People who furnish a traditional bedroom need a nightstand with two drawers and a place for jewellery. A lamp, books and a glass stand on top. Clothes and small things go in the drawers. The jewellery needs soft, divided storage that a visitor doesn't notice at a glance and that opens without clearing the top.

The nightstand joins an existing white range. The range has a moulded border 70 mm wide round inset fronts, shaped feet and a silver glitter accent. Rooms run from dry winter heating to damp summers. It is sold assembled, at a middle price: cost matters, but visible faces must look well finished.

The maker is a general furniture factory with panel, solid-wood, upholstery, finishing and assembly departments. It buys from the usual suppliers of fittings, metalwork, plastics, glass and textiles.

| Need | Target or limit |
|---|---|
| Volume | 6,000 a year |
| Room, with handles | 730 mm wide, 500 mm deep |
| Height of top | 580 to 730 mm |
| Mass, empty | 27 kg at most |
| Each drawer inside | at least 400 × 290 × 90 mm; holds 7 kg |
| Jewellery space | at least 400 × 290 × 45 mm, four compartments; holds 2 kg |
| Opening travel | at least 220 mm |
| Force to open a full drawer | 20 N at most |
| Jerk at full travel | 200 N, nothing comes out |
| Top | 300 N anywhere, sag 2 mm at most |
| Free-standing | stands with everything open and full |
| Fixed to a wall | also stands with 250 N down on one open drawer |
| Gap, fronts to border | 3 mm at most, never touching |
| Handles | M4 screws; two-screw handles at 96 mm centres |

# The design

**1. What the floor and the hand ask**

The contents are 7 + 7 + 2 = 16 kg. With a cabinet of about 25 kg and 300 N on top, the floor carries 41 × 9.81 + 300 = 700 N. On an uneven floor two supports may take it all, and with the 300 N right over one of them, that one takes 41 × 9.81 / 2 + 300 = about 500 N. With 250 N at one end of an open drawer's front and the wall strap's 139 N, the front one on that side takes up to (41 × 9.81 + 139) / 2 + 250 = about 520 N. The feet, the rear cleats and their joints have still to be worked out for these loads. The handles and box joints are designed for the same 200 N as the jerk.

**2. Hiding the jewellery in the accent**

A lift-up top would mean clearing the lamp first. An insert in a drawer 102 mm deep would leave only about 50 mm under it, and 90 is needed. So the jewellery gets its own shallow tray between the drawers, and its front is the silver band, which reads as trim.

The heights add up from there. Two 166 mm fronts, a 72 mm band, two 10 mm gaps and 2 mm at top and bottom make a 428 mm opening. The border adds 140 and the feet 92, which gives 660 mm.

**3. A wide border, and drawers that must pass through it**

At 660 mm wide, the border leaves a 520 mm opening. The fronts are 516. The boxes are 457 inside and 481 outside, and with a slide each side they take 507 mm, hidden behind the fronts. The border costs 61 mm of unused width a side, and I accept that for the range's look.

**4. Slides that are easy to pull but don't reach too far**

Wooden runners are cheaper. A full drawer weighs about 10 kg, so at a friction of 0.3 it needs 10 × 9.81 × 0.3 = 29 N, over the limit. I use bought ball slides, 350 mm long and rated 20 kg a pair, with buffered stops and release levers.

Their travel is 250 mm, and stability decides that:
- Shut and empty, the cabinet's weight acts about 0.165 m behind the front glides: 25 × 9.81 × 0.165 = 40 Nm.
- Opening all three boxes, 7.6 kg together, takes away 7.6 × 9.81 × 0.25 = 19 Nm.
- Their contents then hang 76 mm in front of the glides: 16 × 9.81 × 0.076 = 12 Nm.
- About 9 Nm remain.

Full extension would move 23.6 kg another 100 mm forward and cost 23 Nm, so the cabinet would fall. The price of the shorter travel is that about the rear 100 mm of each box's storage stays under cover.

**5. Carrying the slides across the unused width**

The slides accept 12.7 to 13.5 mm of side room, and I set 13.1. Three upright plywood strips a side, 61.4 wide and 18 thick, carry all three tracks. Solid beech would move about 61.4 × 0.3% × 3 points of moisture = 0.6 mm each way across that width, and the window leaves only 0.4.

**6. A thin top held on four edges**

A 12 mm MDF top resting only on the sides would sag 300 × 630³ / (48 × 3000 × 57,600) = 9 mm. A 22 mm board would pass but adds 2 kg. Instead the top is also dowelled to the border in front and glued to a beech rail behind. As a plate on four edges it sags 0.0158 × 300 × 389² / 475,000 = 1.5 mm. The edges' own give brings that to an estimated 1.7 mm.

The sides are 15 mm MDF. Four flat beech rails, 45 × 18, tie them in front, and the drawer fronts lap these by 6 mm and shut against them. Two rails on edge, 45 × 22, tie them behind. The glued border and a screwed 3 mm plywood back stop racking.

**7. Border and feet**

Routing the border from one panel would cut away 59% of it as the opening and leave rounded inner corners. Four mitred MDF mouldings, 70 × 22, avoid both. They use 2.46 m a cabinet, or nearly 15 km a year, which justifies a cutter set. Pine would save about 0.7 kg, but it moves about 70 × 0.2% × 3 = 0.4 mm each way across its width and hardly at all along it, so the painted mitres would show a hairline. MDF moves alike along and across. Even if the rails hold the border still, the fronts' own 516 × 0.05% × 3 = 0.8 mm is shared by two gaps, and each stays between 1.6 and 2.4 mm.

MDF is only a third as stiff as pine. With the beech rail glued behind it, though, the top moulding reaches about 5.6 kN m², as much as pine alone, so the top's sag stays at about 1.7 mm.

The feet are 18 mm MDF, 198 mm long, under the border. Each glide sits 40 mm inboard of the side's centre, so a beech block behind ties the foot to the border. The sides stop 8 mm above the floor, and the rear glides sit under cleats inside them.

**8. Boxes that pull from the front**

The box sides are 12 mm plywood, joined to the fronts by sliding half dovetails, so a pull on the handle doesn't rely on glue alone. The backs sit in housings. Drawer bottoms are 6 mm and the tray's is 4 mm, both in grooves. The tray has felt and thin MDF dividers 36 mm high, which make six compartments.

**9. Handles and glitter**

The drawers have zinc knobs 32 mm across. The tray has a crescent pull on 96 mm centres that the fingers hook from below. The band is 2 mm glitter acrylic on a 12 mm front, so it sits 1 mm behind the 15 mm drawer fronts. Elastic transfer tape lets the acrylic move.

**Making**

- Top, sides, fronts and feet: MDF, routed, edge holes bored in a jig, painted white. Face work comes from one side wherever possible.
- Mouldings: MDF strip, run by the metre, mitre-sawn, bored, painted; one section without undercuts.
- Rails, cleats and foot blocks: planed beech strip, crosscut and bored. Only the front rails are painted, because two show between the fronts.
- Boxes, back and spacers: routed plywood. The box sides' tails are cut on a ramp, so each has one sloping flank.
- Dividers: routed MDF, painted black. Felt: die-cut. Band: laser-cut.
- Knobs and pull: die-cast zinc, tapped and nickel-plated.
- Bought: slides, glides, wall strap, 49 dowels of 6 × 30, screws and washers, and a printed warning label, which the model leaves out.

**Assembly**

1. Fit cleats, spacers, tracks and rear glides to the sides while they lie flat.
2. Dowel and glue the rails between the sides, then add the top and screw it from below.
3. Glue up the border, then dowel and glue it to the case. Add feet, foot blocks and front glides.
4. Square the case, then screw on the back and the strap.
5. Stick the band to the tray's front. Slide each box's sides into its front, then fit bottom, back and runners.
6. Fit knobs, pull, felt and dividers. Stick the warning label inside the upper drawer.
7. Push the boxes in from the front and try the stops.

**Check against the brief**

| Target | Verdict |
|---|---|
| Volume | met: processes suit 6,000 a year; price not costed, which must be done against the middle price before release |
| Room | met: 660 wide, 450 deep over knobs and strap |
| Height | met: 660 |
| Mass | met: MDF 13.0 + plywood 6.5 + beech 3.3 + slides 1.6 + rest 0.5 = about 25 kg |
| Drawers | met: 457 × 330 × 102; 7 kg is within the slides' rating |
| Jewellery | met: 457 × 330 × 51 above the felt, six compartments; 2 kg is within the rating |
| Travel | met: 250 |
| Opening force | to be tested with the bought slides |
| Jerk | to be tested; the slides' stops decide it |
| Top | to be tested; about 1.7 mm by calculation, which is a small margin |
| Free-standing | to be tested; about 9 Nm remain on a level floor with the contents spread evenly, but all 16 kg packed 60 mm further forward would tip it. That stays open until weight is added at the back or the travel is cut: 220 mm would win back 23.6 × 9.81 × 0.03 = 7 Nm |
| Wall-fixed | missed: 250 N at the front of a full, open drawer is far over the slides' rating; the strap pulls down along the back, 0.42 m behind the front glides, with up to (250 × 0.27 − 9) / 0.42 = about 139 N |
| Gap | not shown yet: 2 as drawn and up to 2.4 with the seasons, which leaves 0.6 for boring, squareness and play in the slides; these must be added up before release, as the model has no adjustment for the fronts |
| Handles | met: M4, 96 mm |

The main weakness is tipping before the strap is fixed. With one full drawer open, about 100 N on its knob tips the cabinet, so a child's weight will; with everything open and full, about 35 N does. A label in the upper drawer and the instructions tell the buyer to fix the strap to the wall before using the drawers. A plain strap's wall screw would be out of reach once the cabinet stands in place, and driven earlier it would leave the strap slack. So the strap runs through a ratchet lock on the cabinet's back. With the cabinet about 250 mm off the wall, the buyer screws the strap's lower end to the wall, 470 mm above the floor. The buyer then draws the tail up past the top while pushing the cabinet back, and pulls it tight from above. On the slides, 100 N on the knob adds to the 98 N of a full drawer and acts at its outer end, so it already exceeds their 20 kg rating, and the 250 N case does so by far: the cabinet should stay up, but the slides may be damaged. So the wall-fixed need is missed. Slides whose maker allows 250 N at the front of a full, open drawer, with no more travel, have still to be found; a rating in kilograms counts only an evenly spread load. They will cost and weigh more, and their section, screw places and mass must then be worked into the spacers, the box sides, the floor loads and the 9 Nm. The model still has the 20 kg slides.

To do next:

1. Choose between weight at the back and a shorter travel, then try the unfixed cabinet with everything open and evenly full; no release before that.
2. Find the stronger slides and work them in. Then, with the cabinet tied to a wall and everything open and full, load one drawer with 250 N at its front; no release before that either.
3. Watch trial mitres through dry and damp air; release needn't wait.
4. Work out the feet, the rear cleats and their joints for the floor loads, add up what the fronts' gaps must take, and cost the cabinet; no release before that.

design.py (build123d, millimetres) builds the pieces and their assembly, and ends with product, the parts list, where each made piece names the folder of its shop programs. Its other words: bodies: what moves as one, the first standing still; joins: how the copies of a body hold; joints: a tree, each at 0 in the pose drawn; stops: copies that meet at the end of a range; order: each copy with the way it comes from, and how far; show: about six seconds of the product at work; carries: the load of its use; yearly: how many are made in a year; spec: the ratings, loads, sizes and flows of such a product.

FILE: design.py
"""Nightstand: two drawers and a jewellery tray on ball slides, in a mitred frame.

The case's front edges lie at y = 0, the frame and the fronts before them. Sizes in mm.
"""
from collections import namedtuple
from math import radians, tan

from build123d import *


# Case
WIDTH, HEIGHT, DEPTH, BOARD, TOP_T = 660, 660, 400, 15, 12
INNER, UNDER_TOP = WIDTH / 2 - BOARD, HEIGHT - TOP_T
FLOOR_GAP, FOOT_GAP = 8, 3  # the glides under the sides and under the feet

# Frame moulding: an outer flat, a step down to a land, a cove, a quirk and an inner bead
FRAME_W, FRAME_T, FRAME_EDGE_R = 70, 22, 2
FLAT_W, STEP, LAND, COVE_AT, COVE_DEEP, QUIRK, BEAD_R = 22, 1, 5, 44, 7.5, 3, 6

# Bracket feet: the ogee is a polygon with a round knee and a hollow
FOOT_L, FOOT_H, FOOT_T, FOOT_SOLE, FOOT_EDGE_R = 198, 92, 18, 95, 1.5
KNEE_Z, KNEE_R, HOLLOW, HOLLOW_R = 62, 30, (134, 45), 80
FRAME_H, MIDDLE = HEIGHT - FOOT_H, (HEIGHT + FOOT_H) / 2

# Fronts
REVEAL, GAP, BAND_H, FACING_T, FRONT_EDGE_R = 2, 10, 72, 2, 1.5
FRONT_W = WIDTH - 2 * (FRAME_W + REVEAL)
FRONT_H = (FRAME_H - BAND_H) / 2 - FRAME_W - REVEAL - GAP
DRAWER_Z = [FOOT_H + FRAME_W + REVEAL, MIDDLE + BAND_H / 2 + GAP]
TRAY_Z = MIDDLE - BAND_H / 2

# Knob and crescent pull
KNOB_D, KNOB_H, KNOB_DOME, KNOB_RIM = 32, 24, 3, 2.5
STEM_D, STEM_TOP_D, STEM_H = 12, 12.5, 20.8
PULL_L, PULL_H, PULL_OUT, PULL_WALL, PULL_RISE = 166, 29, 20, 2.5, 10
PULL_SHOULDER, PULL_R, PULL_TAPER, PULL_TIP = (15, 3), 7, 15, 1.5
PULL_CENTRES, BOSS_D, BOSS_DROP = 96, 8, 9  # standard 96 mm handle centres
M4, M4_CORE, M4_CLEAR, WASHER_T = 4, 3.3, 4.5, 0.8
KNOB_THREAD, KNOB_BORE, PULL_THREAD, PULL_BORE = 12, 19.5, 9.5, 11.5

# Dowels 6 x 30, and wood screws with their holes
DOWEL_D, DOWEL_L, DOWEL_IN_FACE, DOWEL_IN_TOP, DOWEL_PLAY = 6, 30, 11, 8, 0.1
FACE_HOLE, EDGE_HOLE = DOWEL_IN_FACE + 1, DOWEL_L - DOWEL_IN_FACE + 1
Screw = namedtuple("Screw", "d length clear pilot pilot_depth")
CASE_SCREW = Screw(4, 35, 4.5, 2.8, 12)
TOP_SCREW = CASE_SCREW._replace(pilot_depth=9.5)
PANEL_SCREW = Screw(3, 20, 3.2, 2, 18)
GLIDE_SCREW = PANEL_SCREW._replace(pilot_depth=19)
TRACK_SCREW = Screw(3.5, 19, 4, 2.5, 19)
SLIDE_SCREW = Screw(3.5, 9.5, 4, 2.5, 9)

# Rails: the fronts lap over four and shut against them; two stand on edge behind, the upper one under the top
RAIL_W, RAIL_T, REAR_RAIL_T, LAP = 45, 18, 22, 6
STOP_RAIL_Z = [z + dz for z in DRAWER_Z for dz in (LAP - RAIL_T / 2, FRONT_H - LAP + RAIL_T / 2)]
REAR_RAIL_Z = (STOP_RAIL_Z[0], UNDER_TOP - RAIL_W / 2)
FRONT_RAIL_Y, REAR_RAIL_Y = RAIL_W / 2, DEPTH - REAR_RAIL_T / 2

# Where the dowels stand
RAIL_DOWELS = (-11, 11)
RAIL_HOLES = [(FRONT_RAIL_Y + d, z) for z in STOP_RAIL_Z for d in RAIL_DOWELS]
RAIL_HOLES += [(REAR_RAIL_Y, z + d) for z in REAR_RAIL_Z for d in RAIL_DOWELS]
TOP_DOWEL_Y = (30, 140, 260, 370)
HEAD_DOWEL_X, STILE_DOWELS, FOOT_DOWEL_Z = (-220, 0, 220), (-190, 0, 190), (40, 72)
MITRE_DOWEL_Z = 7
EDGE_X, EDGE_Z = INNER + BOARD / 2, UNDER_TOP + TOP_T / 2

# Cleats, foot blocks and glides
CLEAT, CLEAT_H, BASE_CLEAT_L, TOP_CLEAT_L = 24, 26, 390, 350
CLEAT_SIDE_SCREWS, CLEAT_TOP_SCREWS, FLOOR_GLIDE_Y = (-145, 0, 145), (-120, 120), 170
CLEAT_X, CLEAT_Z = INNER - CLEAT / 2, (FLOOR_GAP + CLEAT_H / 2, UNDER_TOP - CLEAT_H / 2)
FOOT_BLOCK_L, FOOT_BLOCK_H, FOOT_BLOCK_X = 130, 56, 235
FOOT_BLOCK_SCREWS, FOOT_BLOCK_ROW = (-35, 35), 15
GLIDE_D, GLIDE_RECESS, FOOT_GLIDE_X = 14, 1, (WIDTH - FOOT_SOLE) / 2

# Back, and the anti-tip strap that hangs behind it until it is screwed to the wall
BACK_T, BACK_INSET, BACK_LOW, BACK_HIGH = 3, 2, REAR_RAIL_Z[0] - RAIL_W / 2, HEIGHT - 1
BACK_SCREW_X, BACK_SCREW_Z = (-160, 160), (210, 390, 570)
BACK_SCREWS = [(x, z) for x in (-EDGE_X, EDGE_X) for z in BACK_SCREW_Z]
BACK_SCREWS += [(x, z) for x in BACK_SCREW_X for z in REAR_RAIL_Z]
# The strap's band runs up through a ratchet lock, far enough out for its tail to clear the screw's head
STRAP_W, STRAP_T, STRAP_L, STRAP_OUT, STRAP_Z = 14, 1.2, 300, 5, REAR_RAIL_Z[1]
STRAP_EYE_W, LOCK_DROP, LOCK_W, LOCK_T, LOCK_H = 20, 26, 24, 8, 22

# Drawer boxes, with sliding half dovetails of 14 degrees in front and housed backs
BOX_W, BOX_D, PLY, HORN, FELT_T = 457, 330, 12, 12, 1
TAIL_DEEP, TAIL_ANGLE, TAIL_STOP, TAIL_END_R, GLUE_PLAY, FIT = 6, 14, 8, 7, 0.2, 0.4
SLOT_D, UNDERCUT_D, FLARE = 8, 10, tan(radians(TAIL_ANGLE))
TAIL_L, TAIL_ROOT = TAIL_DEEP - FIT, PLY - TAIL_DEEP * FLARE - GLUE_PLAY
BOX_X, BOX_BACK_Y, BOX_END = (BOX_W + PLY) / 2, BOX_D + PLY / 2, BOX_D + PLY
SLOT_X, UNDERCUT_X = BOX_W / 2 + PLY - SLOT_D / 2, (BOX_W + UNDERCUT_D) / 2
BOTTOM_SCREW_X, IN_GROOVE = (-170, -60, 60, 170), TAIL_DEEP - 0.5
# Heights from the front's lower edge: the sides' lower edge, the bottom's underside, the sides' top
Drawer = namedtuple("Drawer", "front_h front_t low under bottom_t top")
MAIN = Drawer(FRONT_H, BOARD, 14, 24, 6, 132)
TRAY = Drawer(BAND_H, 12, 5.5, 10.5, 4, 66.5)
BOXES = [(MAIN, z) for z in DRAWER_Z] + [(TRAY, TRAY_Z)]
DIVIDER_T, DIVIDER_H, DIVIDER_X = 4, 36, (-BOX_W / 6, BOX_W / 6)  # six compartments
PULL_Z = BAND_H / 2 + PULL_RISE
PULL_SCREWS = [(x, PULL_Z - BOSS_DROP) for x in (-PULL_CENTRES / 2, PULL_CENTRES / 2)]

# Ball slides, 350 long, each level with the middle of its front. The standard side room is 12.7 (1/2 in) +0.8 -0,
# which the runner's mounting tabs take up; the spacers give the middle of it
SLIDE_L, SLIDE_H, SLIDE_T, SLIDE_WEB, RUNNER_H, RACE_R, RACE_PLAY = 350, 35, 12.7, 1.2, 20, 2, 0.1
STROKE, TAKE_UP, SLIDE_TAB = 250, 0.4, 10
SLIDE_Y, SLIDE_Z, SLIDE_SCREWS = SLIDE_L / 2 + 1, [z + box.front_h / 2 for box, z in BOXES], (-120, 0, 120)
TRACK_X = BOX_W / 2 + PLY + SLIDE_T + TAKE_UP

# Spacers: three upright strips a side carry all the tracks; plywood keeps its width in damp air
SPACER_W, SPACER_T, SPACER_L, SPACER_SCREWS, COUNTERBORE_D = INNER - TRACK_X, 18, 320, (-95, 95), 10
SPACER_Y = [SLIDE_Y + y for y in SLIDE_SCREWS]
SPACER_HOLES = [(y, MIDDLE + z) for y in SPACER_Y for z in SPACER_SCREWS]

X, Y, Z = Vector(1, 0, 0), Vector(0, 1, 0), Vector(0, 0, 1)
LO, MID, HI = Align.MIN, Align.CENTER, Align.MAX
HANDS = (-1, 1)  # left, right


def on(points, out):
    """Places on a face, each with its z axis pointing out of the face."""
    return [Location(Plane(point, z_dir=out)) for point in points]


def bore(points, out, d, depth):
    with Locations(on(points, out)):
        Cylinder(d / 2, depth, align=(MID, MID, HI), mode=Mode.SUBTRACT)


def pilot(points, out, screw):
    bore(points, out, screw.pilot, screw.pilot_depth)


def countersink(points, out, screw, depth):
    with Locations(on(points, out)):
        CounterSinkHole(screw.clear / 2, screw.d, depth, counter_sink_angle=90)


# ---------------------------------------------------------------- case

def make_top():
    with BuildPart() as top:
        Box(WIDTH, DEPTH, TOP_T, align=(MID, LO, LO))
        bore([(h * EDGE_X, y, 0) for h in HANDS for y in TOP_DOWEL_Y], -Z, DOWEL_D, DOWEL_IN_TOP + 1)
        pilot([(h * CLEAT_X, DEPTH / 2 + y, 0) for h in HANDS for y in CLEAT_TOP_SCREWS], -Z, TOP_SCREW)
        bore([(x, 0, TOP_T / 2) for x in HEAD_DOWEL_X], -Y, DOWEL_D, EDGE_HOLE)
    return top.part


def make_side(hand):
    """The origin lies on the floor, under the front edge of the inner face."""
    inward, mid = -hand * X, hand * BOARD / 2
    with BuildPart() as side:
        with Locations((mid, 0, FLOOR_GAP)):
            Box(BOARD, DEPTH, UNDER_TOP - FLOOR_GAP, align=(MID, LO, LO))
        bore([(0, y, z) for y, z in RAIL_HOLES], inward, DOWEL_D, FACE_HOLE)
        pilot([(0, DEPTH / 2 + y, z) for y in CLEAT_SIDE_SCREWS for z in CLEAT_Z], inward, CASE_SCREW)
        pilot([(0, y, z) for y, z in SPACER_HOLES], inward, CASE_SCREW)
        bore([(mid, y, UNDER_TOP) for y in TOP_DOWEL_Y], Z, DOWEL_D, DOWEL_L - DOWEL_IN_TOP + 1)
        bore([(mid, 0, MIDDLE + z) for z in STILE_DOWELS], -Y, DOWEL_D, EDGE_HOLE)
        bore([(mid, 0, z) for z in FOOT_DOWEL_Z], -Y, DOWEL_D, EDGE_HOLE)
        pilot([(mid, DEPTH, z) for z in BACK_SCREW_Z], Y, PANEL_SCREW)
    return side.part


def make_back():
    with BuildPart() as back:
        with Locations((0, 0, BACK_LOW)):
            Box(WIDTH - 2 * BACK_INSET, BACK_T, BACK_HIGH - BACK_LOW, align=(MID, LO, LO))
        countersink([(x, BACK_T, z) for x, z in BACK_SCREWS], Y, PANEL_SCREW, BACK_T)
        bore([(0, BACK_T, STRAP_Z)], Y, TRACK_SCREW.clear, BACK_T)
    return back.part


def make_stop_rail():
    with BuildPart() as rail:
        Box(2 * INNER, RAIL_W, RAIL_T)
        for h in HANDS:
            bore([(h * INNER, y, 0) for y in RAIL_DOWELS], h * X, DOWEL_D, EDGE_HOLE)
    return rail.part


def make_rear_rail():
    """Its middle pilot hole takes the strap's screw."""
    with BuildPart() as rail:
        Box(2 * INNER, REAR_RAIL_T, RAIL_W)
        for h in HANDS:
            bore([(h * INNER, 0, z) for z in RAIL_DOWELS], h * X, DOWEL_D, EDGE_HOLE)
        pilot([(x, REAR_RAIL_T / 2, 0) for x in BACK_SCREW_X], Y, PANEL_SCREW)
        pilot([(0, REAR_RAIL_T / 2, 0)], Y, TRACK_SCREW)
    return rail.part


def make_cleat(top):
    """Screwed to either side at -x; the top cleat also holds the top, the base cleat a glide at its rear end."""
    with BuildPart() as cleat:
        Box(CLEAT, TOP_CLEAT_L if top else BASE_CLEAT_L, CLEAT_H)
        countersink([(CLEAT / 2, y, 0) for y in CLEAT_SIDE_SCREWS], X, CASE_SCREW, CLEAT)
        if top:
            countersink([(0, y, -CLEAT_H / 2) for y in CLEAT_TOP_SCREWS], -Z, TOP_SCREW, CLEAT_H)
        else:
            pilot([(0, h * FLOOR_GLIDE_Y, -CLEAT_H / 2) for h in HANDS], -Z, PANEL_SCREW)
    return cleat.part


def make_spacer():
    """The case's side lies at x = 0, the slides' tracks on the far edge."""
    with BuildPart() as spacer:
        Box(SPACER_W, SPACER_T, SPACER_L, align=(LO, MID, MID))
        bore([(SPACER_W, 0, z) for z in SPACER_SCREWS], X, COUNTERBORE_D, SPACER_W - CLEAT)
        countersink([(CLEAT, 0, z) for z in SPACER_SCREWS], X, CASE_SCREW, CLEAT)
        pilot([(SPACER_W, 0, z - MIDDLE) for z in SLIDE_Z], X, TRACK_SCREW)
    return spacer.part


# ---------------------------------------------------------------- frame and feet

def moulding_section():
    """Across the moulding from its outer edge, and up from its back."""
    bead_z, land_z = FRAME_T - BEAD_R, FRAME_T - STEP
    bead_start, cove_start = (FRAME_W - 2 * BEAD_R, bead_z), (FLAT_W + LAND, land_z)
    cove_end = (FRAME_W - 2 * BEAD_R - QUIRK, bead_z)
    with BuildSketch() as section:
        with BuildLine():
            Polyline((FRAME_W, bead_z), (FRAME_W, 0), (0, 0), (0, FRAME_T), (FLAT_W, FRAME_T), (FLAT_W, land_z), cove_start)
            ThreePointArc(cove_start, (COVE_AT, FRAME_T - COVE_DEEP), cove_end)
            Line(cove_end, bead_start)
            ThreePointArc(bead_start, (FRAME_W - BEAD_R, FRAME_T), (FRAME_W, bead_z))
        make_face()
        fillet(section.vertices().group_by(Axis.Y)[-1].sort_by(Axis.X)[0], FRAME_EDGE_R)
    return section.sketch


def mitred_moulding(length):
    """It lies on its back, with the outer edge on the x axis and a dowel hole square to each mitre."""
    with BuildPart() as moulding:
        with BuildSketch(Plane.YZ):
            add(moulding_section())
        extrude(amount=length / 2, both=True)
        for h in HANDS:
            mitre = Plane((h * (length - FRAME_W) / 2, FRAME_W / 2, MITRE_DOWEL_Z), z_dir=(h, 1, 0))
            split(bisect_by=mitre, keep=Keep.BOTTOM)
            bore([mitre.origin], mitre.z_dir, DOWEL_D, DOWEL_L / 2 + 1)
    return moulding.part


def make_top_moulding():
    with BuildPart() as moulding:
        add(mitred_moulding(WIDTH))
        bore([(x, TOP_T / 2, 0) for x in HEAD_DOWEL_X], -Z, DOWEL_D, FACE_HOLE)
    return moulding.part


def make_side_moulding():
    with BuildPart() as moulding:
        add(mitred_moulding(FRAME_H))
        bore([(x, BOARD / 2, 0) for x in STILE_DOWELS], -Z, DOWEL_D, FACE_HOLE)
    return moulding.part


def make_bottom_moulding():
    with BuildPart() as moulding:
        add(mitred_moulding(WIDTH))
        pilot([(h * FOOT_BLOCK_X + x, FOOT_BLOCK_ROW, 0) for h in HANDS for x in FOOT_BLOCK_SCREWS], -Z, CASE_SCREW)
    return moulding.part


def make_foot(hand):
    """The origin lies on the floor, under the outer corner of the back face."""
    inward = -hand
    with BuildPart() as foot:
        with BuildSketch(Plane.XZ) as outline:
            corners = [(0, FOOT_GAP), (FOOT_SOLE, FOOT_GAP), HOLLOW, (FOOT_L, KNEE_Z), (FOOT_L, FOOT_H), (0, FOOT_H)]
            with BuildLine():
                Polyline([(inward * x, z) for x, z in corners], close=True)
            make_face()
            for z, radius in ((KNEE_Z, KNEE_R), (HOLLOW[1], HOLLOW_R)):
                fillet(outline.vertices().filter_by_position(Axis.Y, z, z), radius)
        extrude(amount=FOOT_T, dir=-Y)
        fillet(foot.faces().sort_by(Axis.Y)[0].edges().filter_by_position(Axis.X, 0, 0), FOOT_EDGE_R)
        bore([(inward * BOARD / 2, 0, z) for z in FOOT_DOWEL_Z], Y, DOWEL_D, FACE_HOLE)
        pilot([(inward * (WIDTH / 2 - FOOT_BLOCK_X + x), 0, FOOT_H - FOOT_BLOCK_ROW) for x in FOOT_BLOCK_SCREWS], Y, CASE_SCREW)
        pilot([(inward * FOOT_SOLE / 2, -FOOT_T / 2, FOOT_GAP)], -Z, GLIDE_SCREW)
    return foot.part


def make_foot_block():
    """It bridges the joint between foot and frame from behind."""
    with BuildPart() as block:
        Box(FOOT_BLOCK_L, CLEAT, FOOT_BLOCK_H, align=(MID, LO, MID))
        countersink([(x, CLEAT, h * FOOT_BLOCK_ROW) for x in FOOT_BLOCK_SCREWS for h in HANDS], Y, CASE_SCREW, CLEAT)
    return block.part


# ---------------------------------------------------------------- drawers and tray

def box_front(box):
    """The origin is the middle of the back face's lower edge. The sides slide in from below, into slots undercut inboard."""
    with BuildPart() as front:
        Box(FRONT_W, box.front_t, box.front_h, align=(MID, HI, LO))
        for x, mouth, angle in ((SLOT_X, SLOT_D, 0), (UNDERCUT_X, UNDERCUT_D - 2 * TAIL_DEEP * FLARE, TAIL_ANGLE)):
            with BuildSketch(Plane.XZ):
                with Locations([(h * x, 0) for h in HANDS]):
                    SlotCenterToCenter(2 * (box.top - TAIL_STOP), mouth, rotation=90)
            extrude(amount=TAIL_DEEP, taper=-angle, mode=Mode.SUBTRACT)
        with Locations((0, 0, box.under)):
            Box(2 * BOX_X, TAIL_DEEP, box.bottom_t + FIT, align=(MID, HI, LO), mode=Mode.SUBTRACT)
    return front.part


def make_drawer_front():
    with BuildPart() as front:
        add(box_front(MAIN))
        fillet(front.faces().sort_by(Axis.Y)[0].edges(), FRONT_EDGE_R)
        bore([(0, 0, FRONT_H / 2)], Y, M4_CLEAR, BOARD)
    return front.part


def make_tray_front():
    with BuildPart() as front:
        add(box_front(TRAY))
        bore([(x, 0, z) for x, z in PULL_SCREWS], Y, M4_CLEAR, TRAY.front_t)
    return front.part


def make_facing():
    with BuildPart() as facing:
        Box(FRONT_W, FACING_T, BAND_H, align=(MID, HI, LO))
        bore([(x, 0, z) for x, z in PULL_SCREWS], Y, M4_CLEAR, FACING_T)
    return facing.part


def make_box_side(box, hand):
    """The origin lies under the tail's shoulder, level with the front's lower edge."""
    inner, outer, height = -hand * PLY / 2, hand * PLY / 2, box.top - box.low
    root, tip = outer - hand * TAIL_ROOT, outer - hand * (TAIL_ROOT + TAIL_L * FLARE)
    with BuildPart() as side:
        with BuildSketch(Plane.XY.offset(box.low)):
            Polygon((outer, 0), (outer, -TAIL_L), (tip, -TAIL_L), (root, 0), align=None)
        extrude(amount=height - TAIL_STOP, dir=Z)
        with Locations((0, -TAIL_END_R, box.top - TAIL_STOP)):
            Cylinder(TAIL_END_R, 2 * PLY, rotation=(0, 90, 0), mode=Mode.SUBTRACT)
        with Locations((0, 0, box.low)):
            Box(PLY, BOX_END + HORN, height, align=(MID, LO, LO))
        with Locations((inner, BOX_BACK_Y, box.low)):
            Box(2 * TAIL_DEEP, PLY + GLUE_PLAY, height, align=(MID, MID, LO), mode=Mode.SUBTRACT)
        with Locations((inner, -TAIL_DEEP, box.under)):
            Box(2 * TAIL_DEEP, DEPTH, box.bottom_t + FIT, align=(MID, LO, LO), mode=Mode.SUBTRACT)
        pilot([(-inner, y, box.front_h / 2) for y in SPACER_Y], hand * X, SLIDE_SCREW)
    return side.part


def make_box_back(box):
    """It stands on the bottom, at z = 0. Its ends seat in the sides' housings and set the box's width."""
    with BuildPart() as back:
        Box(BOX_W + 2 * TAIL_DEEP, PLY, box.top - box.under - box.bottom_t, align=(MID, MID, LO))
        pilot([(x, 0, 0) for x in BOTTOM_SCREW_X], -Z, PANEL_SCREW)
    return back.part


def make_box_bottom(box):
    with BuildPart() as bottom:
        with Locations((0, -IN_GROOVE, 0)):
            Box(BOX_W + 2 * IN_GROOVE, BOX_END + IN_GROOVE, box.bottom_t, align=(MID, LO, LO))
        countersink([(x, BOX_BACK_Y, 0) for x in BOTTOM_SCREW_X], -Z, PANEL_SCREW, box.bottom_t)
    return bottom.part


def make_felt():
    with BuildPart() as felt:
        Box(BOX_W - 1, BOX_D - 1, FELT_T, align=(MID, MID, LO))
    return felt.part

def make_divider(span, slots):
    """A strip with halving slots in its upper edge, and a glue line short of the span at each end."""
    width = DIVIDER_T + FIT
    with BuildPart() as divider:
        with BuildSketch(Plane.XZ):
            Rectangle(span - GLUE_PLAY, DIVIDER_H)
            with Locations([(x, DIVIDER_H / 2) for x in slots]):
                SlotCenterToCenter(DIVIDER_H, width, rotation=90, mode=Mode.SUBTRACT)
        extrude(amount=DIVIDER_T / 2, both=True)
    return divider.part


# ---------------------------------------------------------------- handles

def knob_casting():
    rim_r, rim_z = KNOB_D / 2, KNOB_H - KNOB_DOME - KNOB_RIM / 2
    crown = (rim_r - KNOB_RIM / 2, KNOB_H - KNOB_DOME)
    under = (rim_r - KNOB_RIM / 2, rim_z - KNOB_RIM / 2)
    with BuildPart() as knob:
        with BuildSketch(Plane.XZ) as half:
            with BuildLine():
                Polyline((0, KNOB_H), (0, 0), (STEM_D / 2, 0), (STEM_TOP_D / 2, STEM_H), under)
                ThreePointArc(under, (rim_r, rim_z), crown)
                TangentArc((0, KNOB_H), crown, tangent=(1, 0))
            make_face()
            fillet(half.vertices().filter_by_position(Axis.Y, STEM_H, STEM_H), KNOB_RIM / 2)
        revolve(axis=Axis.Z)
    return knob.part


def make_knob():
    with BuildPart() as knob:
        add(knob_casting())
        bore([(0, 0, 0)], -Z, M4_CORE, KNOB_BORE)
        bore([(0, 0, 0)], -Z, M4, KNOB_THREAD)
    return knob.part

def pull_hood(inset):
    """The pull's section filled to the facing (z = 0), its top edge on the x axis, set in by `inset`."""
    out, drop = PULL_SHOULDER
    with BuildPart() as hood:
        with BuildSketch(Plane.YZ) as section:
            Polygon((-PULL_H, 0), (-inset, 0), (-drop - inset, out - inset), (-PULL_H, PULL_OUT - inset), align=None)
            fillet(section.vertices().sort_by(Axis.Y)[-2], PULL_R - inset)
        extrude(amount=PULL_L / 2, both=True)
    return hood.part


def pull_envelope():
    """The hood, trimmed to a crescent that narrows away from the facing."""
    sag = PULL_H - PULL_TIP
    radius = (PULL_L**2 / 4 + sag**2) / (2 * sag)
    with BuildPart() as envelope:
        add(pull_hood(0))
        with Locations((0, radius - PULL_H, 0)):
            Cone(radius, radius - PULL_OUT * tan(radians(PULL_TAPER)), PULL_OUT, align=(MID, MID, LO), mode=Mode.INTERSECT)
    return envelope.part


def pull_casting():
    with BuildPart() as pull:
        add(pull_envelope())
        add(pull_hood(PULL_WALL), mode=Mode.SUBTRACT)
        with BuildSketch():
            with Locations([(x, 0) for x, _ in PULL_SCREWS]):
                SlotCenterToCenter(2 * BOSS_DROP, BOSS_D, rotation=90)
        extrude(amount=PULL_OUT, taper=-2)
        add(pull_envelope(), mode=Mode.INTERSECT)
        fillet(pull.edges().filter_by(lambda e: e.is_interior), 0.5)
    return pull.part


def make_pull():
    with BuildPart() as pull:
        add(pull_casting())
        bosses = [(x, -BOSS_DROP, 0) for x, _ in PULL_SCREWS]
        bore(bosses, -Z, M4_CORE, PULL_BORE)
        bore(bosses, -Z, M4, PULL_THREAD)
    return pull.part


# ---------------------------------------------------------------- bought parts

def make_slide_track():
    """The slide's fixed member with its ball cage; x runs from the spacers to the box."""
    with BuildPart() as track:
        with BuildSketch(Plane.XZ):
            RectangleRounded(SLIDE_T - RACE_R, SLIDE_H, RACE_R, align=(LO, MID))
            with Locations((SLIDE_WEB, 0)):
                Rectangle(SLIDE_T, RUNNER_H + RACE_PLAY, align=(LO, MID), mode=Mode.SUBTRACT)
            with Locations([(SLIDE_T / 2, h * RUNNER_H / 2) for h in HANDS]):
                Circle(RACE_R + RACE_PLAY / 2, mode=Mode.SUBTRACT)
        extrude(amount=SLIDE_L / 2, both=True)
        bore([(SLIDE_WEB, y, 0) for y in SLIDE_SCREWS], X, SLIDE_SCREW.clear, SLIDE_WEB)
    return track.part


def make_slide_runner():
    with BuildPart() as runner:
        with BuildSketch(Plane.XZ):
            with Locations((SLIDE_T, 0)):
                Rectangle(SLIDE_T / 2 + RACE_R, RUNNER_H, align=(HI, MID))
            with Locations([(SLIDE_T / 2, h * RUNNER_H / 2) for h in HANDS]):
                Circle(RACE_R)
            Rectangle(SLIDE_T - SLIDE_WEB, RUNNER_H - 2 * RACE_R, align=(LO, MID), mode=Mode.SUBTRACT)
        extrude(amount=SLIDE_L / 2, both=True)
        with Locations([(SLIDE_T, y, 0) for y in SLIDE_SCREWS]):
            Box(TAKE_UP, SLIDE_TAB, SLIDE_TAB, align=(LO, MID, MID))
        bore([(SLIDE_T + TAKE_UP, y, 0) for y in SLIDE_SCREWS], X, SLIDE_SCREW.clear, SLIDE_WEB + TAKE_UP)
    return runner.part


def make_dowel():
    with BuildPart() as dowel:
        Cylinder((DOWEL_D - DOWEL_PLAY) / 2, DOWEL_L)
        chamfer(dowel.edges().filter_by(GeomType.CIRCLE), 0.5)
    return dowel.part


def make_glide(height):
    with BuildPart() as glide:
        Cylinder(GLIDE_D / 2, height, align=(MID, MID, LO))
        fillet(glide.edges().sort_by(Axis.Z)[0], 1)
        countersink([(0, 0, GLIDE_RECESS)], -Z, PANEL_SCREW, height)
    return glide.part


def make_wall_strap():
    """Its lock hangs from the eye at its origin; the band's lower eye is for the wall's screw."""
    with BuildPart() as strap:
        with BuildSketch(Plane.XZ):
            SlotCenterPoint((0, -LOCK_DROP / 2), (0, 0), STRAP_EYE_W)
            Circle(M4_CLEAR / 2, mode=Mode.SUBTRACT)
        extrude(amount=STRAP_T, dir=Y)
        with Locations((0, 0, -LOCK_DROP)):
            Box(LOCK_W, LOCK_T, LOCK_H, align=(MID, LO, MID))
        with BuildSketch(Plane.XZ.offset(-STRAP_OUT)):
            SlotCenterPoint((0, -LOCK_DROP - STRAP_L / 2), (0, -LOCK_DROP), STRAP_W)
            with Locations((0, -LOCK_DROP - STRAP_L)):
                Circle(M4_CLEAR / 2, mode=Mode.SUBTRACT)
        extrude(amount=STRAP_T, dir=Y)
    return strap.part


def make_washer():
    with BuildPart() as washer:
        Cylinder(9 / 2, WASHER_T, align=(MID, MID, LO))
        Hole(4.3 / 2)
    return washer.part


def make_screw(d, length, head_d, head_h=0, point=0):
    """A pan head of head_h, or else a countersunk head; a wood or tapping screw has a point."""
    head = [(head_d / 2, 0), (head_d / 2, head_h / 2), (head_d / 3, head_h), (0, head_h)] if head_h else [(head_d / 2, 0), (0, 0)]
    neck = (d / 2, 0 if head_h else (d - head_d) / 2)
    tip = [(0, -length), (d / 2, point - length)]
    with BuildPart() as screw:
        with BuildSketch(Plane.XZ):
            Polygon(*tip, neck, *head, align=None)
        revolve(axis=Axis.Z)
    return screw.part


def wood_screw(screw):
    return make_screw(screw.d, screw.length, 2 * screw.d, point=1.2 * screw.d)


def pan_screw(screw):
    return make_screw(screw.d, screw.length, 6.6, 2.9, point=0.8 * screw.d)


def inside(hand, x, y, z):
    """A place on the left or right of the case, with its x axis pointing inward."""
    return Location((hand * x, y, z), (0, 0, 90 + 90 * hand))


def each_hand(x, places, facing=-1):
    """Places at x on the left and then on the right, their z axes pointing inward or (1) outward."""
    return [p for h in HANDS for p in on([(h * x, y, z) for y, z in places], facing * h * X)]


def frame_place(x, z, along):
    return Location(Plane((x, 0, z), x_dir=along, z_dir=-Y))


if __name__ == "__main__":
    dowel, case_screw, panel_screw = make_dowel(), wood_screw(CASE_SCREW), wood_screw(PANEL_SCREW)
    track_screw, slide_screw = pan_screw(TRACK_SCREW), pan_screw(SLIDE_SCREW)
    sunk = DOWEL_L / 2 - DOWEL_IN_FACE  # from a joint's face to the middle of its dowels
    slides = [inside(h, TRACK_X, SLIDE_Y, z) for h in HANDS for z in SLIDE_Z]
    slide_holes = [(y, z) for z in SLIDE_Z for y in SPACER_Y]
    glides = [(h * CLEAT_X, DEPTH / 2 + FLOOR_GLIDE_Y) for h in HANDS]
    foot_glides = [(h * FOOT_GLIDE_X, -FOOT_T / 2) for h in HANDS]
    knob_z, strap_y = [z + FRONT_H / 2 for z in DRAWER_Z], DEPTH + BACK_T + STRAP_T
    mitre_x, mitre_z = (WIDTH - FRAME_W) / 2, (FRAME_H - FRAME_W) / 2
    felt_z = TRAY_Z + TRAY.under + TRAY.bottom_t
    divider_z = felt_z + FELT_T + DIVIDER_H / 2
    assembly = Compound(children=[
        Location((-INNER, 0, 0)) * make_side(-1),  # Left side-1
        Location((INNER, 0, 0)) * make_side(1),  # Right side-1
        Location((0, 0, UNDER_TOP)) * make_top(),  # Top-1
        Location((0, DEPTH, 0)) * make_back(),  # Back-1
        *[Location((0, FRONT_RAIL_Y, z)) * make_stop_rail() for z in STOP_RAIL_Z],  # Stop rail
        *[Location((0, REAR_RAIL_Y, z)) * make_rear_rail() for z in REAR_RAIL_Z],  # Rear rail
        *[inside(h, CLEAT_X, DEPTH / 2, CLEAT_Z[0]) * make_cleat(top=False) for h in HANDS],  # Base cleat
        *[inside(h, CLEAT_X, DEPTH / 2, CLEAT_Z[1]) * make_cleat(top=True) for h in HANDS],  # Top cleat
        *[inside(h, INNER, y, MIDDLE) * make_spacer() for h in HANDS for y in SPACER_Y],  # Spacer
        frame_place(0, HEIGHT, -X) * make_top_moulding(),  # Top moulding-1
        frame_place(0, FOOT_H, X) * make_bottom_moulding(),  # Bottom moulding-1
        *[frame_place(h * WIDTH / 2, MIDDLE, h * Z) * make_side_moulding() for h in HANDS],  # Side moulding
        Location((-WIDTH / 2, 0, 0)) * make_foot(-1),  # Left foot-1
        Location((WIDTH / 2, 0, 0)) * make_foot(1),  # Right foot-1
        *[Location((h * FOOT_BLOCK_X, 0, FOOT_H)) * make_foot_block() for h in HANDS],  # Foot block
        *[Location((x, y, 0)) * make_glide(FLOOR_GAP) for x, y in glides],  # Floor glide
        *[Location((x, y, 0)) * make_glide(FOOT_GAP) for x, y in foot_glides],  # Foot glide
        *[p * panel_screw for p in on([(x, y, GLIDE_RECESS) for x, y in glides + foot_glides], -Z)],  # Glide screw
        Location((0, DEPTH + BACK_T, STRAP_Z)) * make_wall_strap(),  # Wall strap-1
        *[p * make_slide_track() for p in slides],  # Slide track
        *[p * make_slide_runner() for p in slides],  # Slide runner

        *[Location((0, 0, z)) * make_drawer_front() for z in DRAWER_Z],  # Drawer front
        *[Location((-BOX_X, 0, z)) * make_box_side(MAIN, -1) for z in DRAWER_Z],  # Left drawer side
        *[Location((BOX_X, 0, z)) * make_box_side(MAIN, 1) for z in DRAWER_Z],  # Right drawer side
        *[Location((0, BOX_BACK_Y, z + MAIN.under + MAIN.bottom_t)) * make_box_back(MAIN) for z in DRAWER_Z],  # Drawer back
        *[Location((0, 0, z + MAIN.under)) * make_box_bottom(MAIN) for z in DRAWER_Z],  # Drawer bottom
        *[p * make_knob() for p in on([(0, -BOARD, z) for z in knob_z], -Y)],  # Knob

        Location((0, 0, TRAY_Z)) * make_tray_front(),  # Tray front-1
        Location((0, -TRAY.front_t, TRAY_Z)) * make_facing(),  # Facing-1
        Location((-BOX_X, 0, TRAY_Z)) * make_box_side(TRAY, -1),  # Left tray side-1
        Location((BOX_X, 0, TRAY_Z)) * make_box_side(TRAY, 1),  # Right tray side-1
        Location((0, BOX_BACK_Y, felt_z)) * make_box_back(TRAY),  # Tray back-1
        Location((0, 0, TRAY_Z + TRAY.under)) * make_box_bottom(TRAY),  # Tray bottom-1
        Location((0, BOX_D / 2, felt_z)) * make_felt(),  # Felt-1
        Location((0, BOX_D / 2, divider_z)) * make_divider(BOX_W, DIVIDER_X),  # Long divider-1
        *[Location((x, BOX_D / 2, divider_z), (180, 0, 90)) * make_divider(BOX_D, [0]) for x in DIVIDER_X],  # Cross divider
        Location((0, -TRAY.front_t - FACING_T, TRAY_Z + PULL_Z), (90, 0, 0)) * make_pull(),  # Pull-1

        *[p * dowel for p in each_hand(INNER - sunk, RAIL_HOLES)],  # Rail dowel
        *[Location((h * EDGE_X, y, UNDER_TOP + DOWEL_IN_TOP - DOWEL_L / 2)) * dowel for h in HANDS for y in TOP_DOWEL_Y],  # Top dowel
        *[p * dowel for p in on([(x, sunk, EDGE_Z) for x in HEAD_DOWEL_X], Y)],  # Head dowel
        *[p * dowel for p in on([(h * EDGE_X, sunk, MIDDLE + z) for h in HANDS for z in STILE_DOWELS], Y)],  # Stile dowel
        *[p * dowel for p in on([(h * EDGE_X, sunk, z) for h in HANDS for z in FOOT_DOWEL_Z], Y)],  # Foot dowel
        *[Location((h * mitre_x, -MITRE_DOWEL_Z, MIDDLE + v * mitre_z), (0, -45 * h * v, 0)) * dowel for h in HANDS for v in HANDS],  # Mitre dowel
        *[p * case_screw for p in each_hand(INNER - CLEAT, [(DEPTH / 2 + y, z) for z in CLEAT_Z for y in CLEAT_SIDE_SCREWS])],  # Cleat screw
        *[p * case_screw for p in each_hand(INNER - CLEAT, SPACER_HOLES)],  # Spacer screw
        *[p * case_screw for p in on([(h * CLEAT_X, DEPTH / 2 + y, UNDER_TOP - CLEAT_H) for h in HANDS for y in CLEAT_TOP_SCREWS], -Z)],  # Top screw
        *[p * case_screw for p in on([(h * FOOT_BLOCK_X + x, CLEAT, FOOT_H + v * FOOT_BLOCK_ROW) for h in HANDS for x in FOOT_BLOCK_SCREWS for v in HANDS], Y)],  # Foot screw
        *[p * panel_screw for p in on([(x, DEPTH + BACK_T, z) for x, z in BACK_SCREWS], Y)],  # Back screw
        *[p * panel_screw for p in on([(x, BOX_BACK_Y, z + box.under) for box, z in BOXES for x in BOTTOM_SCREW_X], -Z)],  # Bottom screw
        Location((0, strap_y, STRAP_Z), (-90, 0, 0)) * make_washer(),  # Strap washer-1
        Location((0, strap_y + WASHER_T, STRAP_Z), (-90, 0, 0)) * track_screw,  # Strap screw-1
        *[p * track_screw for p in each_hand(TRACK_X - SLIDE_WEB, slide_holes)],  # Track screw
        *[p * slide_screw for p in each_hand(TRACK_X - SLIDE_T + SLIDE_WEB, slide_holes, 1)],  # Runner screw
        *[p * make_washer() for p in on([(0, 0, z) for z in knob_z], Y)],  # Knob washer
        *[p * make_screw(M4, 25, 8, 3.1) for p in on([(0, WASHER_T, z) for z in knob_z], Y)],  # Knob screw
        *[p * make_screw(M4, 22, 8, 3.1) for p in on([(x, 0, TRAY_Z + z) for x, z in PULL_SCREWS], Y)],  # Pull screw
    ])


def copies(name, count, lot=1):
    """The names of the first, second ... `count` copies of a piece."""
    return [f"{name}-{(lot - 1) * count + k + 1}" for k in range(count)]


def put(names, way, travel=50):
    return {"put": [names] if isinstance(names, str) else names, "from": list(way), "travel": travel}


def group(name, first, *steps):
    return {"group": name, "steps": [{"put": [first]}, *steps]}


def side_group(n, side, inward):
    return group(side, f"{side}-1",
                 put([f"Base cleat-{n}", f"Top cleat-{n}"] + copies("Spacer", 3, n), inward),
                 put(copies("Cleat screw", 6, n) + copies("Spacer screw", 6, n), inward, 90),
                 put(copies("Slide track", 3, n), inward), put(copies("Track screw", 9, n), inward),
                 put(f"Floor glide-{n}", -Z), put(f"Glide screw-{n}", -Z),
                 put(copies("Rail dowel", 12, n), inward))


def box_steps(kind, n, lot):
    return [put([f"Left {kind}side-{n}", f"Right {kind}side-{n}"], -Z, 140),
            put(f"{kind}bottom-{n}".capitalize(), Y, 370), put(f"{kind}back-{n}".capitalize(), Z, 110),
            put(copies("Bottom screw", 4, lot), -Z),
            put(f"Slide runner-{lot}", -X), put(copies("Runner screw", 3, lot), -X),
            put(f"Slide runner-{lot + 3}", X), put(copies("Runner screw", 3, lot + 3), X)]


def drawer_group(n):
    return group(f"drawer {n}", f"Drawer front-{n}", *box_steps("drawer ", n, n),
                 put(f"Knob-{n}", -Y), put(f"Knob washer-{n}", Y), put(f"Knob screw-{n}", Y))


def members(built):
    return [name for step in built["steps"] for name in step["put"]]


def glued(piece, *others):
    return [[piece, other, "glue"] for other in others]


def dowelled(dowels, a, b):
    return glued(a, b, *dowels) + glued(b, *dowels)


def box_joins(kind, n):
    sides = f"Left {kind}side-{n}", f"Right {kind}side-{n}"
    return glued(f"{kind}front-{n}".capitalize(), *sides) + glued(f"{kind}back-{n}".capitalize(), *sides)


def made(material, finish, *names):
    return {name: {"folder": name.lower().replace(" ", "_"), "material": material, "finish": finish} for name in names}


def bought(what, *names, **more):
    return {name: {"bought": what, **more} for name in names}


tray_group = group("tray", "Tray front-1", put("Facing-1", -Y), *box_steps("tray ", 1, 3),
                   put("Pull-1", -Y), put(copies("Pull screw", 2), Y),
                   put("Felt-1", Z, 60), put("Long divider-1", Z, 60), put(copies("Cross divider", 2), Z, 60))
rail_names = copies("Stop rail", 4) + copies("Rear rail", 2)
joins = dowelled(copies("Head dowel", 3), "Top-1", "Top moulding-1")
for n, hand in ((1, "Left"), (2, "Right")):
    side, stile, foot = f"{hand} side-1", f"Side moulding-{n}", f"{hand} foot-1"
    for k, rail in enumerate(rail_names, 1):
        joins += dowelled(copies("Rail dowel", 2, 6 * (n - 1) + k), side, rail)
    joins += dowelled(copies("Top dowel", 4, n), side, "Top-1") + dowelled(copies("Stile dowel", 3, n), side, stile)
    joins += dowelled([f"Mitre dowel-{2 * n - 1}"], stile, "Bottom moulding-1")
    joins += dowelled([f"Mitre dowel-{2 * n}"], stile, "Top moulding-1") + dowelled(copies("Foot dowel", 2, n), side, foot)
    joins += glued(side, f"Base cleat-{n}", f"Top cleat-{n}", *copies("Spacer", 3, n))
    joins += glued(f"Foot block-{n}", foot, "Bottom moulding-1") + glued(foot, "Bottom moulding-1")
    joins += box_joins("drawer ", n) + glued(f"Cross divider-{n}", "Long divider-1", "Tray front-1", "Tray back-1")
joins += box_joins("tray ", 1) + glued("Felt-1", "Tray bottom-1")
joins += glued("Facing-1", "Tray front-1")  # an elastic transfer tape, so that the acrylic can move
joins += glued("Long divider-1", "Left tray side-1", "Right tray side-1")
joins += glued("Bottom moulding-1", "Stop rail-1") + glued("Top moulding-1", "Stop rail-4") + glued("Top-1", "Rear rail-2")
DRAWERS = {1: "lower drawer", 2: "upper drawer"}
WHITE = "#f1f0f4 paint"

product = {
    "name": "Nightstand with two drawers and a jewellery tray",
    "yearly": 6000,
    "pieces": {
        **made("MDF", WHITE, "Top", "Left side", "Right side", "Drawer front", "Tray front", "Left foot", "Right foot"),
        **made("MDF", WHITE, "Top moulding", "Bottom moulding", "Side moulding"),
        **made("beech", WHITE, "Stop rail"),
        **made("beech", "beech", "Rear rail", "Base cleat", "Top cleat", "Foot block"),
        **made("plywood", "plywood", "Back", "Spacer", "Left drawer side", "Right drawer side", "Drawer back", "Drawer bottom",
               "Left tray side", "Right tray side", "Tray back", "Tray bottom"),
        **made("MDF", "black paint", "Long divider", "Cross divider"),
        **made("felt", "black felt", "Felt"),
        **made("acrylic", "#c6c4ca plastic", "Facing"),  # silver glitter
        **made("zinc", "satin nickel", "Knob"),
        **made("zinc", "polished nickel", "Pull"),
        **bought("ball slide 35 x 350, 20 kg a pair, three-quarter extension, with buffered stop and release lever",
                 "Slide track", "Slide runner", material="steel DC01", finish="zinc steel", grams=130),
        **bought("screw-on floor glide 14 x 8", "Floor glide", material="HDPE", finish="white plastic", grams=1),
        **bought("screw-on floor glide 14 x 3", "Foot glide", material="HDPE", finish="white plastic", grams=0.4),
        **bought("anti-tip strap 14 x 300, nylon, with ratchet lock to hold 300 N, and screw and plug for the wall", "Wall strap",
                 material="PA6", finish="white plastic", grams=11, flexible=True),
        **bought("fluted beech dowel 6 x 30", "Rail dowel", "Top dowel", "Head dowel", "Stile dowel", "Foot dowel",
                 "Mitre dowel", material="beech", finish="beech", grams=0.6),
        **bought("WOOD 4x35", "Cleat screw", "Spacer screw", "Foot screw", "Top screw"),
        **bought("WOOD 3x20", "Back screw", "Bottom screw", "Glide screw"),
        **bought("TAPPING 3.5x19", "Track screw", "Strap screw"),
        **bought("TAPPING 3.5x9.5", "Runner screw"),
        **bought("ISO7089 M4", "Strap washer", "Knob washer"),
        **bought("ISO7045 M4x25", "Knob screw"),
        **bought("pan-head handle screw M4 x 22, cross recess", "Pull screw", material="cold-heading steel C10C", finish="zinc steel",
                 grams=3, threads=[{"male": True, "d": M4, "pitch": 0.7, "from": [0, 0, 0], "to": [0, 0, -22]}]),
    },
    "bodies": {
        "case": ["Left side-1"],
        **{name: members(drawer_group(n)) for n, name in DRAWERS.items()},
        "tray": members(tray_group),
    },
    "joins": joins,

    # The slides' own stops end the stroke, and their levers let each box come right out from the front
    "joints": [{"name": name, "type": "slide", "on": "case", "moves": name, "at": [0, 0, z], "axis": [0, -1, 0], "range": [0, STROKE]}
               for name, z in zip((*DRAWERS.values(), "tray"), SLIDE_Z)],
    "stops": [
        *[{"joint": name, "at": 0, "between": [f"Drawer front-{n}", f"Stop rail-{2 * n}"]} for n, name in DRAWERS.items()],
        {"joint": "tray", "at": 0, "between": ["Tray front-1", "Stop rail-2"]},
    ],
    "order": [
        side_group(1, "Left side", X), side_group(2, "Right side", -X),
        {"put": ["@Left side"]}, put(rail_names, X), put("@Right side", X),
        put(copies("Top dowel", 8), Z), put("Top-1", Z),
        {"put": copies("Top screw", 4), "path": [[0, 0, -60], [0, DEPTH, 0]]},
        group("lower half", "Bottom moulding-1", put("Mitre dowel-3", X + Z), put("Side moulding-2", X + Z)),
        group("frame", "Top moulding-1", put("Mitre dowel-2", -X - Z), put("Side moulding-1", -X - Z),
              put(["Mitre dowel-1", "Mitre dowel-4"], X - Z), put("@lower half", X - Z)),
        put(copies("Head dowel", 3) + copies("Stile dowel", 6) + copies("Foot dowel", 4), -Y),
        put("@frame", -Y), put(["Left foot-1", "Right foot-1"], -Y),
        put(copies("Foot block", 2), Y), put(copies("Foot screw", 8), Y),
        put(copies("Foot glide", 2), -Z), put(copies("Glide screw", 2, 2), -Z),
        put("Back-1", Y), put(copies("Back screw", len(BACK_SCREWS)), Y),
        put("Wall strap-1", Y), put("Strap washer-1", Y), put("Strap screw-1", Y),
        drawer_group(1), drawer_group(2), tray_group,
        put("@drawer 1", -Y, 400), put("@drawer 2", -Y, 400), put("@tray", -Y, 400),
    ],
    "show": [
        {"move": {"upper drawer": STROKE}, "seconds": 1.2}, {"move": {"upper drawer": 0}, "seconds": 0.8},
        {"move": {"tray": STROKE}, "seconds": 1.2}, {"move": {"tray": 0}, "seconds": 0.8},
        {"move": {"lower drawer": STROKE}, "seconds": 1.2}, {"move": {"lower drawer": 0}, "seconds": 0.8},
    ],
    "carries": [{"on": ["Top-1"], "newtons": 300}, {"on": ["Drawer bottom-1"], "newtons": 70},
                {"on": ["Drawer bottom-2"], "newtons": 70}, {"on": ["Tray bottom-1"], "newtons": 20}],

    "spec": {"size": [660, 450, 660], "grams": 24900,
             "loads": [{"on": "Knob-2", "newtons": 100, "way": [0, 0, -1]},
                       {"on": "Pull-1", "newtons": 200, "way": [0, -1, 0]},
                       *[{"joint": name, "newtons": 200} for name in ("tray", *DRAWERS.values())]]},
}
